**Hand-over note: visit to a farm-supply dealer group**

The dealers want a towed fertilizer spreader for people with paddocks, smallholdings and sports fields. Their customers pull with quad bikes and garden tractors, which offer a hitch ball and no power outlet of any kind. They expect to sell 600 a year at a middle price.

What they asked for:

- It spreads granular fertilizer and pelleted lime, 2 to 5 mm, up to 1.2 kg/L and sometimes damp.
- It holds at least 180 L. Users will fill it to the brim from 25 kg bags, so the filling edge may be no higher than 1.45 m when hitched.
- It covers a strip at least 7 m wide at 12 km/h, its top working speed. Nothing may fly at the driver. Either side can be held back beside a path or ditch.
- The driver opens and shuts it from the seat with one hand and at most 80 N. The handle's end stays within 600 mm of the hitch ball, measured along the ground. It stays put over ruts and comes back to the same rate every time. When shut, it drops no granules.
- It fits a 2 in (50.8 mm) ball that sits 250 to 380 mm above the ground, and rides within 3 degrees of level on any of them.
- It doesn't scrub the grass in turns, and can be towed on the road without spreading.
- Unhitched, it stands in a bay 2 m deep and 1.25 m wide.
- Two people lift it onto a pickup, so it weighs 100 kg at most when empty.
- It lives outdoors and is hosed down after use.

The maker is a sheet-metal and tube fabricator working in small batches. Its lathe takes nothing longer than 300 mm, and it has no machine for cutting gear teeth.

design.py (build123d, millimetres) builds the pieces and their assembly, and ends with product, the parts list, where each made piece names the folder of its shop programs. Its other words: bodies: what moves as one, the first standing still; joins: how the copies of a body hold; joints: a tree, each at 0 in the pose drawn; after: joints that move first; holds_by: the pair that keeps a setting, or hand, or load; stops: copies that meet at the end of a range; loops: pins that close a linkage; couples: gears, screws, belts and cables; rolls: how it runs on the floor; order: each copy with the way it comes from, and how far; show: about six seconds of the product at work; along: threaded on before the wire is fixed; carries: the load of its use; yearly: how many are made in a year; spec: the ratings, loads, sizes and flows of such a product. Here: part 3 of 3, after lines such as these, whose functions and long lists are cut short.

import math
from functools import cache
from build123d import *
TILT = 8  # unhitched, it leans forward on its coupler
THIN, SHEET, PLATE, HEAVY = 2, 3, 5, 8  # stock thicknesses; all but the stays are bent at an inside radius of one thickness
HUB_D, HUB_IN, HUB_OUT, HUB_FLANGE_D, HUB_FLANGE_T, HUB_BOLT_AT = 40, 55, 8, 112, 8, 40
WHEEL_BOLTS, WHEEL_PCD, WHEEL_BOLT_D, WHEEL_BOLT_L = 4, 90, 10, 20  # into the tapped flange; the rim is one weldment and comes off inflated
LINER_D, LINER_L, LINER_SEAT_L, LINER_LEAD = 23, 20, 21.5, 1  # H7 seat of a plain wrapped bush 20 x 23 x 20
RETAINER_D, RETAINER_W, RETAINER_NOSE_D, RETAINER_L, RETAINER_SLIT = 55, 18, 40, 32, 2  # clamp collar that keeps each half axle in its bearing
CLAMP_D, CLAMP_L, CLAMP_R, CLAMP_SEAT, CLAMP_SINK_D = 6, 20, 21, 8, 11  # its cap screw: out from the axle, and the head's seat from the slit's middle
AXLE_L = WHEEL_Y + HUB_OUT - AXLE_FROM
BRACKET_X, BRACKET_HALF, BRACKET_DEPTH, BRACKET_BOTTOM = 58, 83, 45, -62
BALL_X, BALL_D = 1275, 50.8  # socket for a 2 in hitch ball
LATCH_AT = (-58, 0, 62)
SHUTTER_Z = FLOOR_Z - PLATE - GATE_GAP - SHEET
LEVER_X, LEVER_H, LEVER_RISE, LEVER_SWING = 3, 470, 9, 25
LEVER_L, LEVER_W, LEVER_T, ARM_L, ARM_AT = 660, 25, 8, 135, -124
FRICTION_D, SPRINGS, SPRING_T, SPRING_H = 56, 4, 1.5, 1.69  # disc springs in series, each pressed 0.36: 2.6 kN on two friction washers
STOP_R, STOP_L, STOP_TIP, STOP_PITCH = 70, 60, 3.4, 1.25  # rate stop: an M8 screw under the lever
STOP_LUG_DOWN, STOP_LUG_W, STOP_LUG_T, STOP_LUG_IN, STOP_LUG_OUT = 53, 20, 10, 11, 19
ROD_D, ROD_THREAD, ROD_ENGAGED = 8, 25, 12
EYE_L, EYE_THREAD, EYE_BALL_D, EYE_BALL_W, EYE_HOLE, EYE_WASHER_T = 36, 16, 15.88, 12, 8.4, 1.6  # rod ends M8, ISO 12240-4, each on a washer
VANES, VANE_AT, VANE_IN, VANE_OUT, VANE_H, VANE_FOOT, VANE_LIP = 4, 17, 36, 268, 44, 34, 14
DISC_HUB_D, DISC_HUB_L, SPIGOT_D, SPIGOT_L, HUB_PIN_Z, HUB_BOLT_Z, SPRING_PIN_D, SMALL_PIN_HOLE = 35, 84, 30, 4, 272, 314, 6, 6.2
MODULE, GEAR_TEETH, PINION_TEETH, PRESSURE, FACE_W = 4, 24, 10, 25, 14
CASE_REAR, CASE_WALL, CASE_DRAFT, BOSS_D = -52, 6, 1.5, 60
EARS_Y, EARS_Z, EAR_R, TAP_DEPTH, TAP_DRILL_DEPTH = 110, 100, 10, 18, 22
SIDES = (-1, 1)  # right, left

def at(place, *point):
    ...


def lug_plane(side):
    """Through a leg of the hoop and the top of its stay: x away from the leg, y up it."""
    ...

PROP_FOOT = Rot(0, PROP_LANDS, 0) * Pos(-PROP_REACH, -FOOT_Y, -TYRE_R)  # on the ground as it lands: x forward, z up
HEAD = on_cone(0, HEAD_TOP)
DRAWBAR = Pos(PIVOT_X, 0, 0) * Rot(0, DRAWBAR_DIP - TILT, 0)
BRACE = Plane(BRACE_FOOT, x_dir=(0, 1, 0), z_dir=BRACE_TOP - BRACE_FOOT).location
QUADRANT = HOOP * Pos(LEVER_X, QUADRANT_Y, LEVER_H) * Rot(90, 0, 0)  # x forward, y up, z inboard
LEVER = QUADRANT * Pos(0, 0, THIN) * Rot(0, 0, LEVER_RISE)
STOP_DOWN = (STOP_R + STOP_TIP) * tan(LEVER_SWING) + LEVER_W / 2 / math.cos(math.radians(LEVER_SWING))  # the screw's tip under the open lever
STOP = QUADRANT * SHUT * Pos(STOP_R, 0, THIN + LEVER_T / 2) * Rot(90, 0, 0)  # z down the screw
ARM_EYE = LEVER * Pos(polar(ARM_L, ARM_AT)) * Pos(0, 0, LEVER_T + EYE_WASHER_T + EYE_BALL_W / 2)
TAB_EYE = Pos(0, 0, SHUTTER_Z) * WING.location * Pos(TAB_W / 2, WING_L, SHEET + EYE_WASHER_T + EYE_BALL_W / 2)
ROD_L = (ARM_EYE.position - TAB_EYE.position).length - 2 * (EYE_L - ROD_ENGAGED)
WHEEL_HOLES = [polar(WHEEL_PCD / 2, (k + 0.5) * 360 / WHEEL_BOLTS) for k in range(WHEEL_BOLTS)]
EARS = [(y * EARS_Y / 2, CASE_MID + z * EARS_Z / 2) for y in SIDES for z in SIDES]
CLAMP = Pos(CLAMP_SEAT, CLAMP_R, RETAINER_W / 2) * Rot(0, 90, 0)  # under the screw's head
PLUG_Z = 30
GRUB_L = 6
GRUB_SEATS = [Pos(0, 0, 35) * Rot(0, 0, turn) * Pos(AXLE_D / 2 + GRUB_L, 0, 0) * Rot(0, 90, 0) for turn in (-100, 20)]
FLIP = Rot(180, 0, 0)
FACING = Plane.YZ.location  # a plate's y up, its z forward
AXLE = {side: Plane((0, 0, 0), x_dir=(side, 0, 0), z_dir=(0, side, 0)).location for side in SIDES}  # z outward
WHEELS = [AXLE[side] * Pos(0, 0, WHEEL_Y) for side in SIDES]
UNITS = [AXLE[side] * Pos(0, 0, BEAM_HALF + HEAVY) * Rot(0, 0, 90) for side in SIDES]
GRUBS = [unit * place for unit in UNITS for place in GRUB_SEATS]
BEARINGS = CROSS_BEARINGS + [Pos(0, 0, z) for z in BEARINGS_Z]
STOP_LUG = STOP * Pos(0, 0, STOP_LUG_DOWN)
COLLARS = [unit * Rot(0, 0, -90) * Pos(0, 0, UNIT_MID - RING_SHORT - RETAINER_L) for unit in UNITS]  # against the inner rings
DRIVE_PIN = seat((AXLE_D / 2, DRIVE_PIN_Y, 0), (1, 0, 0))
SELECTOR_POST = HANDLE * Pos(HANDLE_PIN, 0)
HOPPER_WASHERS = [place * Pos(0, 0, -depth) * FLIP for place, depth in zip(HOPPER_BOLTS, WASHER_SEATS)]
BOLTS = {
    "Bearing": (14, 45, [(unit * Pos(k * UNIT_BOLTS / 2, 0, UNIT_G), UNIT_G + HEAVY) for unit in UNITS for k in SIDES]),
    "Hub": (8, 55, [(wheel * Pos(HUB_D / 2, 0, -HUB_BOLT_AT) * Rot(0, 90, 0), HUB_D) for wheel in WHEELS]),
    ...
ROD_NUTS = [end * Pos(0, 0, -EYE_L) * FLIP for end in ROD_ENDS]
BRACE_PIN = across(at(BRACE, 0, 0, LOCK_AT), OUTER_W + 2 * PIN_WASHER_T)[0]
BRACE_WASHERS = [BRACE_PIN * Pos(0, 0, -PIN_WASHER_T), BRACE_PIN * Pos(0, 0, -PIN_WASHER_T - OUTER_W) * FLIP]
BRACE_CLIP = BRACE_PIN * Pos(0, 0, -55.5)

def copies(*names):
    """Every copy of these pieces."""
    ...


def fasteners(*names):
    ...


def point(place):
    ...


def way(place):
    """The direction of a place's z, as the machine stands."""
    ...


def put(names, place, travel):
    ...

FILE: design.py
def path(name, *moves):
    return {"put": [name], "path": [list(Vector(move).rotate(Axis.Y, TILT)) for move in moves]}


def bolt_up(name, *numbers):
    """The steps that put in these bolts and run on their nuts."""
    _, length, joints = BOLTS[name]
    numbers = numbers or range(1, len(joints) + 1)
    return [step for k in numbers for step in (put(f"{name} bolt-{k}", joints[k - 1][0], length + 2), put(f"{name} nut-{k}", joints[k - 1][0] * FLIP, length - joints[k - 1][1] + 1))]

def made(name, material, finish):
    return {name: {"folder": name.lower().replace(" ", "_"), "material": material, "finish": finish}}


def m8(male, start, end):
    return {"male": male, "d": 8, "pitch": 1.25, "from": start, "to": end}


def bought(name, material, finish, **more):
    return {"bought": name, "material": material, "finish": finish, **more}


AXLES = "Free axle-1", "Half axle-1"


def wheel_bolts(k):
    return [f"Wheel bolt-{WHEEL_BOLTS * k - n}" for n in range(WHEEL_BOLTS)]


def wheel_copies(k):
    names = "Tyre", "Rim dish", "Inner dish", "Wheel hub", "Hub flange", "Axle bush", "Axle collar", "Collar screw", "Flange bearing ring", "Hub bolt", "Hub nut"
    return [AXLES[k - 1], *[f"{name}-{k}" for name in names], *wheel_bolts(k), f"Grub screw-{2 * k - 1}", f"Grub screw-{2 * k}"]


def wheel_steps(k):
    """Collar, bearing and hub go on from the axle's bare outer end, so that no close bore passes over its paint.
    The bearing is bolted once the axle is on its stub, so that the axle lines the bearing up.
    The drive pin goes in before grub screws and collar are set, so that they take up the frame's tolerance."""
    out, unit = WHEELS[k - 1], [f"Flange bearing{part}-{k}" for part in ("", " insert", " ring")]
    pinning = [put("Drive pin-1", DRIVE_PIN, 37), put("R-clip-1", DRIVE_PIN * FACING * FLIP, 22)] if k == 2 else []
    return [
        {"group": f"axle {k}", "steps": [
            {"put": [AXLES[k - 1]]}, put(f"Axle bush-{k}", out * FLIP, LINER_L + 2), put(f"Axle collar-{k}", out, 165), put(unit, out, 135),
            {"group": f"hub {k}", "steps": [{"put": [f"Wheel hub-{k}"]}, put(f"Hub flange-{k}", out, 20)]}, put(f"@hub {k}", out, 70), *bolt_up("Hub", k)]},
        put(f"@axle {k}", out, AXLE_L), *bolt_up("Bearing", 2 * k - 1, 2 * k), *pinning,
        *[put(f"Grub screw-{n}", GRUBS[n - 1], GRUB_L + 1) for n in (2 * k - 1, 2 * k)], put(f"Collar screw-{k}", COLLARS[k - 1] * CLAMP, 2 * CLAMP_L),
        {"group": f"wheel {k}", "steps": [{"put": [f"Inner dish-{k}"]}, put(f"Rim dish-{k}", out, 90), put(f"Tyre-{k}", out, 170)]},
        put(f"@wheel {k}", out, 120), put(wheel_bolts(k), out, 90)]


def bearing(k):
    return [f"Bearing outer ring-{k}", f"Bearing inner ring-{k}"]


COUNTS = {**dict.fromkeys(("Hanger", "Drawbar lug", "Stay lug", "Guard tab", "Head cheek", "Brace lug", "Agitator bar", "Side doubler", "Rod nut", "Rod end"), 2), "Vane": VANES,
          **{f"{name} {kind}": len(joints) for name, (_, _, joints) in BOLTS.items() for kind in ("bolt", "nut")}}
STEEL, STRONG, DEEP_DRAWING, ALLOY, STAINLESS = "mild steel S235", "structural steel S355", "steel DC01", "alloy steel 42CrMo4", "stainless steel 304"
GREEN, BLACK, SILVER = "#45a83e paint", "black paint", "#c4c8cc paint"
ABOVE, BELOW, AHEAD, BEHIND = Rot(), FLIP, FACING, FACING * FLIP
PAST_STRUT = (0, 0, 300), (-110, 0, 0), (0, 0, 520)
UNIT = "two-bolt flange bearing, size 206, bore 30, bolt centres 117, locked by two M6 grub screws"
COUPLER = "trailer coupler for a 2 in (50.8 mm) ball, 50 mm tongue, 900 kg"
M8_TAPS = [m8(False, [x, y, z], [x - math.copysign(TAP_DEPTH, x), y, z]) for x in (CASE_REAR, BRACKET_X) for y, z in EARS]
GRUB_TAPS = [{"male": False, "d": 6, "pitch": 1, "from": list(at(place, 0, 0, -1.2)), "to": list(at(place, 0, 0, -GRUB_L))} for place in GRUB_SEATS]
WHEEL_TAPS = [{"male": False, "d": WHEEL_BOLT_D, "pitch": 1.5, "from": [p.X, p.Y, HUB_FLANGE_T], "to": [p.X, p.Y, 0]} for p in WHEEL_HOLES]
CLAMP_TAP = {"male": False, "d": CLAMP_D, "pitch": 1, "from": [-RETAINER_SLIT / 2, CLAMP_R, RETAINER_W / 2], "to": list(at(CLAMP, 0, 0, -CLAMP_L - 2))}
ROD_END = "female rod end M8, right-hand, bore 8, 10 kN"
STOP_TURNS = (STOP_DOWN - LEVER_W / 2) / STOP_PITCH * 360  # from fully open until it locks the lever shut

product = {
    "name": "Towed broadcast fertilizer spreader, 210 L",
    "yearly": 600,
    "pieces": {
        **{k: v for name in ("Beam", "Hanger", "Gearbox bracket", "Drawbar lug", "Rear tie", "Stay lug", "Head cheek", "Head pad", "Quadrant", "Guard", "Guard tab", "Drawbar", "Brace lug", "Outer brace",
                             "Inner brace", "Prop", "Prop foot", "Sleeve", "Short sleeve", "Hopper", "Hopper rim", "Side doubler", "Head doubler", "Hopper strut", "Floor plate") for k, v in made(name, STEEL, GREEN).items()},
        "Stop lug": {"folder": "stop_lug", "material": STEEL, "finish": GREEN, "threads": [m8(False, [0, 0, 0], [0, 0, STOP_LUG_T])]},
        **made("Hoop", STRONG, GREEN),
        **made("Right stay", STRONG, GREEN),
        **made("Left stay", STRONG, GREEN),
        **made("Rim dish", STEEL, SILVER),
        **made("Inner dish", STEEL, SILVER),
        **made("Wheel hub", STEEL, SILVER),
        "Hub flange": {"folder": "hub_flange", "material": STEEL, "finish": SILVER, "threads": WHEEL_TAPS},
        **made("Half axle", "steel C45", BLACK),
        **made("Free axle", "steel C45", BLACK),
        "Axle collar": {"folder": "axle_collar", "material": STEEL, "finish": BLACK, "threads": [CLAMP_TAP]},
        "Gear case": {"folder": "gear_case", "material": "cast iron", "finish": "grey paint", "threads": M8_TAPS},
        # The cover is bedded in silicone sealant, which isn't drawn
        "Case cover": {"folder": "case_cover", "material": STEEL, "finish": "grey paint", "threads": [{"male": False, "d": 10, "pitch": 1, "from": [0, PLUG_Z, 0], "to": [0, PLUG_Z, PLATE]}]},
        **made("Cross shaft", ALLOY, "zinc steel"),
        **made("Pinion shaft", ALLOY, "zinc steel"),
        **made("Bevel gear", ALLOY, "steel"),
        **made("Pinion", ALLOY, "steel"),
        **made("Disc", DEEP_DRAWING, BLACK),
        **made("Disc hub", STEEL, BLACK),
        **made("Vane", STEEL, BLACK),
        **made("Agitator shaft", STAINLESS, "stainless steel"),
        **made("Agitator bar", STAINLESS, "stainless steel"),
        **made("Floor bush", "acetal (POM)", "black plastic"),
        **made("Dust cover", "acetal (POM)", "black plastic"),
        **made("Shutter", STAINLESS, "stainless steel"),
        **made("Selector", STAINLESS, "stainless steel"),
        **made("Selector handle", STEEL, BLACK),
        **made("Selector post", STEEL, GREEN),
        **made("Lever", STRONG, BLACK),
        **made("Friction washer", "phenolic laminate", "brown plastic"),
        **made("Pressure plate", STEEL, "zinc steel"),
        **made("Spacer", "free-cutting steel 11SMnPb30", "zinc steel"),
        "Link rod": {"folder": "link_rod", "material": STEEL, "finish": BLACK, "threads": [m8(True, [0, 0, 0], [0, 0, ROD_THREAD]), m8(True, [0, 0, ROD_L], [0, 0, ROD_L - ROD_THREAD])]},
        "Tyre": bought("pneumatic turf tyre 16 x 6.50-8 with inner tube, 280 kg", "rubber", "black rubber", grams=3200),
        "Coupler": bought(COUPLER, "steel", "zinc steel", grams=1500),
        "Coupler latch": bought(COUPLER, "steel", "zinc steel", grams=180),  # its jaw, spring and catch aren't drawn
        "Grip": bought("finger grip for flat bar 25 x 8", "TPE", "black plastic", grams=40),
        "Flange bearing": bought(UNIT, "cast iron", GREEN, grams=620),
        "Flange bearing insert": bought(UNIT, "bearing steel 100Cr6", "bright steel", grams=170),
        "Flange bearing ring": bought(UNIT, "bearing steel 100Cr6", "bright steel", grams=140, threads=GRUB_TAPS),
        "Grub screw": {"bought": f"ISO4026 M6x{GRUB_L}"},  # they come with the bearing and are set with thread locker
        "Bearing outer ring": {"bought": "BEARING 6004"},
        "Bearing inner ring": {"bought": "BEARING 6004"},
        "Shaft seal": bought("rotary shaft seal 20 x 42 x 7, type AS, nbr", "rubber NBR", "black rubber", grams=14),
        "Bore circlip": bought("bore circlip DIN 472 42 x 1.75, groove 44.5 x 1.85", "spring steel", "blackened steel"),
        "Axle bush": bought("wrapped composite bush 20 x 23 x 20", "mild steel strip with sintered bronze and PTFE lining", "tin-plated steel", grams=15),
        "Gate circlip": bought("shaft circlip DIN 471 40 x 1.75, groove 37.5 x 1.85", "stainless spring steel 301", "stainless steel"),
        "Gate shim": bought("shim ring 40 x 50 x 1, DIN 988", STAINLESS, "stainless steel"),
        "Gear key": bought("parallel key DIN6885 A 6 x 6 x 20, steel C45", "steel C45", "bright steel"),
        "Collar screw": {"bought": f"ISO4762 M{CLAMP_D}x{CLAMP_L}"},  # 10 N m, with thread locker
        "Disc pin": bought("slotted spring pin ISO 8752 6 x 35, heavy duty, 26.04 kN", "spring steel", "blackened steel"),
        "Pinion pin": bought("slotted spring pin ISO 8752 5 x 24, heavy duty, 17.54 kN", "spring steel", "blackened steel"),
        "Drive pin": bought("clevis pin ISO2341 B 8 x 35, 2 mm cross hole, zinc-plated", "steel", "zinc steel"),
        "R-clip": bought("R-clip 1.6 mm, for 6 to 8 mm pin, DIN11024, zinc-plated", "spring steel", "zinc steel", flexible=True),
        "Brace pin": bought("clevis pin ISO2341 B 10 x 60, 3.2 mm cross hole, zinc-plated", "steel", "zinc steel"),
        "Brace washer": {"bought": "ISO7089 M10"},
        "Brace clip": bought("R-clip 2 mm, for 8 to 10 mm pin, DIN11024, zinc-plated", "spring steel", "zinc steel", flexible=True),
        "Disc spring": bought("disc spring DIN 2093 A25, 2.05 high when free and 1.69 as fitted, 2600 N", "spring steel", "blackened steel"),
        "Fill plug": bought("screw plug DIN908 M10x1, steel, hexagon socket 5", STEEL, "zinc steel", threads=[{"male": True, "d": 10, "pitch": 1, "from": [0, 0, 0], "to": [0, 0, -8]}]),
        "Sealing ring": bought("flat sealing ring DIN 7603 10 x 14 x 1, copper, for M10", "copper", "copper"),
        "Pivot washer": bought("large or penny washer ISO7093 M12, 37 x 3, zinc steel", "steel", "zinc steel"),
        "Hopper washer": bought("large or penny washer ISO7093 M10, 30 x 2.5, zinc steel", "steel", "zinc steel"),
        "Lock washer": bought("serrated lock washer DIN 6798 A 8.4, 15 x 0.8", "spring steel", "zinc steel"),
        "Rate stop bolt": bought("wing screw M8 x 60, DIN 316, zinc steel", "steel", "zinc steel", threads=[m8(True, [0, 0, -STOP_L], [0, 0, 0])]),
        "Rate stop nut": bought("flat knurled nut M8, 30 x 8, zinc steel", "steel", "zinc steel", threads=[m8(False, [0, 0, 0], [0, 0, 8])]),
        "Rod end": bought(ROD_END, "steel", "zinc steel", grams=33, threads=[m8(False, [0, 0, -EYE_L], [0, 0, EYE_THREAD - EYE_L])]),
        "Rod end ball": bought(ROD_END, "bearing steel 100Cr6", "chrome", grams=10),
        "Eye washer": {"bought": "ISO7089 M8"},
        "Rod nut": {"bought": f"ISO4035 M{ROD_D}"},
        "Handle thin nut": {"bought": "ISO4035 M8"},
        # Tightened to 50 N m, with thread locker, on faces that are masked from the powder coat
        "Wheel bolt": bought(f"serrated hex flange bolt M{WHEEL_BOLT_D} x {WHEEL_BOLT_L}, class 8.8, zinc plated, DIN 6921", "steel, class 8.8", "zinc steel", grams=27,
                             threads=[{"male": True, "d": WHEEL_BOLT_D, "pitch": 1.5, "from": [0, 0, -3], "to": [0, 0, -WHEEL_BOLT_L]}]),
        "Cover screw": {"bought": "ISO4017 M8x20"},
        "Mounting screw": {"bought": "ISO4017 M8x20"},
        **{f"{name} bolt": {"bought": f"ISO4017 M{d}x{length}"} for name, (d, length, _) in BOLTS.items()},
        **{f"{name} nut": {"bought": f"ISO10511 M{d}"} for name, (d, _, _) in BOLTS.items()},
    },
    "bodies": {
        # The frame holds two pinned settings, drawn as set. The brace's pin takes three holes, which swing the drawbar on its bolt
        # for a ball 230 to 400 high; the selector's handle takes three, which turn the selector 26 degrees either way
        "frame": ["Beam-1"],
        "free wheel": wheel_copies(1),
        # The drive pin is pulled for the road, and the left wheel then turns on its stub like the right one
        "drive wheel": [*wheel_copies(2), "R-clip-1", "Bearing inner ring-1", "Bearing inner ring-2", *copies("Drive pin", "Cross shaft", "Bevel gear", "Gear key")],
        "spinner": ["Bearing inner ring-3", "Bearing inner ring-4", *fasteners("Vane", "Disc"),
                    *copies("Pinion", "Pinion shaft", "Pinion pin", "Disc", "Disc hub", "Disc pin", "Vane", "Agitator shaft", "Agitator bar")],
        "lever": [*copies("Lever", "Grip"), "Rod end ball-1", "Eye washer-1", *fasteners("Arm")],
        "rod": copies("Link rod", "Rod nut", "Rod end"),
        "shutter": ["Shutter-1", "Rod end ball-2", "Eye washer-2", *fasteners("Tab")],
        "rate stop": ["Rate stop bolt-1"],
        "stop nut": ["Rate stop nut-1"],
        "latch": ["Coupler latch-1"],
    },
    "joins": [
        # MIG fillets
        *[["Beam-1", name, "weld"] for name in copies("Hanger", "Gearbox bracket", "Hoop", "Prop")],
        ["Prop-1", "Prop foot-1", "weld"],
        *[["Gearbox bracket-1", name, "weld"] for name in copies("Drawbar lug")],
        *[["Hoop-1", name, "weld"] for name in copies("Rear tie", "Stay lug", "Guard tab", "Head cheek", "Quadrant")],
        ["Quadrant-1", "Stop lug-1", "weld"],
        *[["Head pad-1", name, "weld"] for name in copies("Head cheek")],
        *[["Drawbar-1", name, "weld"] for name in copies("Brace lug")],
        *[["Agitator shaft-1", name, "weld"] for name in copies("Agitator bar")],
        *[[f"{a}-{k}", f"{b}-{k}", "weld"] for k in (1, 2) for a, b in (("Wheel hub", "Hub flange"), ("Inner dish", "Rim dish"))],
        *[[tube, f"Sleeve-{k}", "weld"] for k, tube in enumerate(3 * ["Drawbar-1"] + ["Outer brace-1"], 1)],
        ["Inner brace-1", "Short sleeve-1", "weld"],  # the sleeves' welds are dressed flush
        *[["Hopper-1", name, "weld"] for name in copies("Floor plate", "Hopper rim", "Side doubler", "Head doubler")],
        *[["Hopper strut-1", name, "weld"] for name in copies("Side doubler")],
        ["Disc-1", "Disc hub-1", "weld"],
        ["Guard-1", "Selector post-1", "weld"],
        *[[f"Tyre-{k}", f"{dish}-{k}", "press"] for k in (1, 2) for dish in ("Rim dish", "Inner dish")],  # levered on over the well; the air in the tube seats the beads
        *[[f"Axle bush-{k}", axle, "press"] for k, axle in enumerate(AXLES, 1)],
        *[[f"Axle collar-{k}", axle, "clamp"] for k, axle in enumerate(AXLES, 1)],
        *[[f"Bearing outer ring-{k}", "Gear case-1", "press"] for k in (1, 2, 3, 4)],
        *[[f"Bearing inner ring-{k}", "Cross shaft-1" if k < 3 else "Pinion shaft-1", "press"] for k in (1, 2, 3, 4)],
        *[[f"Shaft seal-{k}", "Gear case-1", "press"] for k in (1, 2, 3)],  # the lips are drawn as they sit on the shafts
        *[[f"Bore circlip-{k}", "Gear case-1", "snap"] for k in (1, 2, 3, 4)],
        ["Gate circlip-1", "Floor bush-1", "snap"],
        ["R-clip-1", "Drive pin-1", "snap"],
        ["R-clip-2", "Selector post-1", "snap"],
        ["Brace clip-1", "Brace pin-1", "snap"],
        ["Disc pin-1", "Disc hub-1", "press"],
        ["Pinion pin-1", "Pinion-1", "press"],
        ["Grip-1", "Lever-1", "press"],
    ],
    "joints": [
        {"name": "drive wheel", "type": "hinge", "on": "frame", "moves": "drive wheel", "at": point(WHEELS[1]), "axis": [0, 1, 0]},
        {"name": "free wheel", "type": "hinge", "on": "frame", "moves": "free wheel", "at": point(WHEELS[0]), "axis": [0, 1, 0]},
        {"name": "spinner", "type": "hinge", "on": "frame", "moves": "spinner", "at": point(BEARINGS[2]), "axis": way(ABOVE)},
        {"name": "lever", "type": "hinge", "on": "frame", "moves": "lever", "at": point(LEVER), "axis": way(LEVER), "range": [0, LEVER_SWING], "holds_by": ["Friction washer-1", "Lever-1"]},
        {"name": "shutter", "type": "hinge", "on": "frame", "moves": "shutter", "at": point(Pos(0, 0, SHUTTER_Z)), "axis": way(ABOVE)},
        {"name": "rod", "type": "ball", "on": "lever", "moves": "rod", "at": point(ARM_EYE), "axis": way(ARM_EYE)},
        # Screwed right in, the rate stop locks the lever shut for the road
        {"name": "rate stop", "type": "screw", "on": "frame", "moves": "rate stop", "at": point(STOP_LUG), "axis": way(STOP * FLIP), "pitch": STOP_PITCH, "range": [0, STOP_TURNS],
         "after": {"lever": LEVER_SWING, "stop nut": STOP_TURNS}, "holds_by": ["Rate stop nut-1", "Stop lug-1"]},
        {"name": "stop nut", "type": "screw", "on": "rate stop", "moves": "stop nut", "at": point(STOP_LUG), "axis": way(STOP), "pitch": STOP_PITCH, "range": [0, STOP_TURNS]},
        {"name": "latch", "type": "hinge", "on": "frame", "moves": "latch", "at": point(DRAWBAR * Pos(BALL_X, 0) * Pos(LATCH_AT)), "axis": [0, 1, 0], "range": [0, 80],
         "holds_by": ["Coupler-1", "Coupler latch-1"]},
    ],
    "loops": [{"between": ["rod", "shutter"], "type": "ball", "at": point(TAB_EYE)}],
    "stops": [{"joint": "lever", "at": 0, "between": ["Lever-1", "Rate stop bolt-1"]}, {"joint": "lever", "at": LEVER_SWING, "between": ["Lever-1", "Spacer-1"]}],
    "couples": [{"follows": "spinner", "drive": "drive wheel", "ratio": GEAR_TEETH / PINION_TEETH, "between": ["Pinion-1", "Bevel gear-1"]}],
    "rolls": {"along": [1, 0, 0], "wheels": [["drive wheel", "Tyre-2"], ["free wheel", "Tyre-1"]]},
    "order": [
        {"put": ["Beam-1"]},
        *[put(f"Hanger-{k + 1}", UNITS[k], 30) for k in (0, 1)],
        put("Gearbox bracket-1", BELOW, 60), put(copies("Drawbar lug"), AHEAD, 60), put("Hoop-1", ABOVE, 60), put("Rear tie-1", BEHIND, 40),
        put("Prop-1", BELOW, 60), put("Prop foot-1", PROP_FOOT * FLIP, 20),
        put(copies("Stay lug", "Guard tab"), BEHIND, 60), put(copies("Head cheek"), HEAD * FACING, 60), put("Head pad-1", HEAD * FACING, 90),
        path("Quadrant-1", (0, -40, 0), (0, 0, -40), (250, 0, 0)), put("Stop lug-1", STOP, 20),
        {"group": "gearbox", "steps": [
            {"put": ["Gear case-1"]},
            put("Bore circlip-3", ABOVE, 70), put("Bevel gear-1", BEHIND, 110), path("Pinion-1", (0, 12, 0), (-90, 0, 0)),
            {"group": "cross shaft", "steps": [{"put": ["Cross shaft-1"]}, put("Gear key-1", BEHIND, 10)]}, put("@cross shaft", AXLE[1], 220),
            {"group": "pinion shaft", "steps": [{"put": ["Pinion shaft-1"]}, put(bearing(3), BELOW, 50), put(bearing(4), ABOVE, 200)]}, put("@pinion shaft", ABOVE, 100),
            put("Pinion pin-1", BEHIND, 70), put("Bore circlip-4", ABOVE, 200), put("Shaft seal-3", ABOVE, 200),
            *[put(names, AXLE[side], 110) for k, side in enumerate(SIDES, 1) for names in (bearing(k), f"Bore circlip-{k}", f"Shaft seal-{k}")],
            put("Case cover-1", BEHIND, 20), put([f"Lock washer-{k}" for k in (1, 2, 3, 4)], BEHIND, 10), put([f"Cover screw-{k}" for k in (1, 2, 3, 4)], BEHIND, 25),
            put("Sealing ring-1", BEHIND, 10), put("Fill plug-1", BEHIND, 15)]},
        put("@gearbox", BELOW, 380), put([f"Lock washer-{k}" for k in (5, 6, 7, 8)], AHEAD, 10), put([f"Mounting screw-{k}" for k in (1, 2, 3, 4)], AHEAD, 25),
        *wheel_steps(1), *wheel_steps(2),

        {"group": "drawbar", "steps": [
            {"put": ["Drawbar-1"]}, put([f"Sleeve-{k}" for k in (1, 2, 3)], AXLE[1], 55), put(copies("Brace lug"), DRAWBAR, 40), put(["Coupler-1", "Coupler latch-1"], DRAWBAR, 70), *bolt_up("Drawbar", 4, 5)]},
        put("@drawbar", DRAWBAR * FACING, 80), *bolt_up("Drawbar", 1),
        {"group": "disc", "steps": [{"put": ["Disc hub-1"]}, put("Disc-1", ABOVE, 20), put(copies("Vane"), ABOVE, 20), *bolt_up("Vane")]},
        put("@disc", ABOVE, 50), put("Disc pin-1", AHEAD, DISC_HUB_D + 2),
        {"group": "guard", "steps": [{"put": ["Guard-1"]}, put("Selector post-1", ABOVE, 20)]},
        path("@guard", (-8, 0, 0), (0, 600, 0)), *bolt_up("Guard"),

        put("Right stay-1", lug_plane(-1).location * FLIP, 40), put("Left stay-1", lug_plane(1).location, 40), *bolt_up("Stay"),
        put("Friction washer-1", QUADRANT, 20),
        {"group": "lever", "steps": [{"put": ["Lever-1"]}, put("Grip-1", LEVER * FACING, 120)]},
        put("@lever", QUADRANT, 30), put("Spacer-1", QUADRANT, 30), *bolt_up("Shut stop"),
        *[put(name, QUADRANT, 30) for name in ("Friction washer-2", "Pressure plate-1", *[f"Disc spring-{k + 1}" for k in range(SPRINGS)], "Pivot washer-1")], *bolt_up("Pivot"),
        {"group": "rate stop", "steps": [{"put": ["Rate stop bolt-1"]}, put("Rate stop nut-1", STOP * FLIP, 30)]}, put("@rate stop", STOP, 20),
        {"group": "hopper", "steps": [
            {"put": ["Hopper-1"]}, put("Floor plate-1", BELOW, 20), put("Hopper rim-1", ABOVE, 20), put(copies("Side doubler", "Head doubler"), ABOVE, 330), put("Hopper strut-1", ABOVE, 220),
            path("Floor bush-1", *PAST_STRUT),
            {"group": "shutter", "steps": [
                {"put": ["Link rod-1"]}, *[put(names, ROD_NUTS[k - 1] * FLIP, 30) for k in (1, 2) for names in (f"Rod nut-{k}", [f"Rod end-{k}", f"Rod end ball-{k}"])],
                put("Eye washer-2", TAB_EYE * FLIP, 10), put("Shutter-1", TAB_EYE * FLIP, 20), *bolt_up("Tab")]},
            *[put(name, BELOW, 45) for name in ("@shutter", *copies("Selector", "Gate shim", "Gate circlip"))], put("Handle bolt-1", BELOW, 32), put("Handle thin nut-1", ABOVE, 30)]},
        put("@hopper", ABOVE, 600),
        *[path(f"Hopper {kind}-{k}", Plane(place).z_dir * travel, (-45, 0, 0), (0, 0, 320)) for kind, travel in (("washer", 10), ("bolt", 30.3)) for k, place in enumerate(HOPPER_WASHERS, 1)],
        *bolt_up("Hopper")[1::2],
        {"group": "agitator", "steps": [{"put": ["Agitator shaft-1"]}, put("Agitator bar-1", AHEAD, 100), put("Agitator bar-2", AXLE[1], 100)]},
        path("Dust cover-1", *PAST_STRUT), path("@agitator", *PAST_STRUT), *bolt_up("Disc"), put("Eye washer-1", ARM_EYE * FACING * FLIP, 30), *bolt_up("Arm"),
        put("Selector handle-1", ABOVE, 30), put("Handle nut-1", ABOVE, 15), put("R-clip-2", SELECTOR_POST * FACING * FLIP, 22),
        {"group": "brace", "steps": [
            {"put": ["Outer brace-1"]}, put("Sleeve-4", AXLE[1], 55), {"group": "inner brace", "steps": [{"put": ["Inner brace-1"]}, put("Short sleeve-1", AXLE[1], 50)]},
            put("@inner brace", BRACE, 260), put("Brace washer-1", BRACE_PIN, 10), put("Brace pin-1", BRACE_PIN, 62),
            put("Brace washer-2", BRACE_WASHERS[1], 12), put("Brace clip-1", BRACE_CLIP * FACING * FLIP, 28)]},
        put("@brace", BRACE * Rot(90, 0, 0), 120), *bolt_up("Drawbar", 2, 3),
    ],
    "show": [
        {"move": {"lever": LEVER_SWING}, "seconds": 0.8},
        {"move": {"roll": 300}, "seconds": 1.2},
        {"move": {"lever": 0, "roll": 550}, "seconds": 0.8, "steady": True},
        {"move": {"roll": 1500}, "seconds": 2.6, "steady": True},
        {"move": {"lever": LEVER_SWING}, "seconds": 0.8},
    ],
    "carries": [{"on": ["Floor plate-1"], "newtons": 2500}],  # a full hopper, taken on its axis: about 200 N lie on the floor and the rest all round the cone
    "spec": {"size": [1926, 1115, 1350], "grams": 104600, "work": [{"drive": "lever", "by": "arm", "out": "shutter", "travel": 22}]},
}
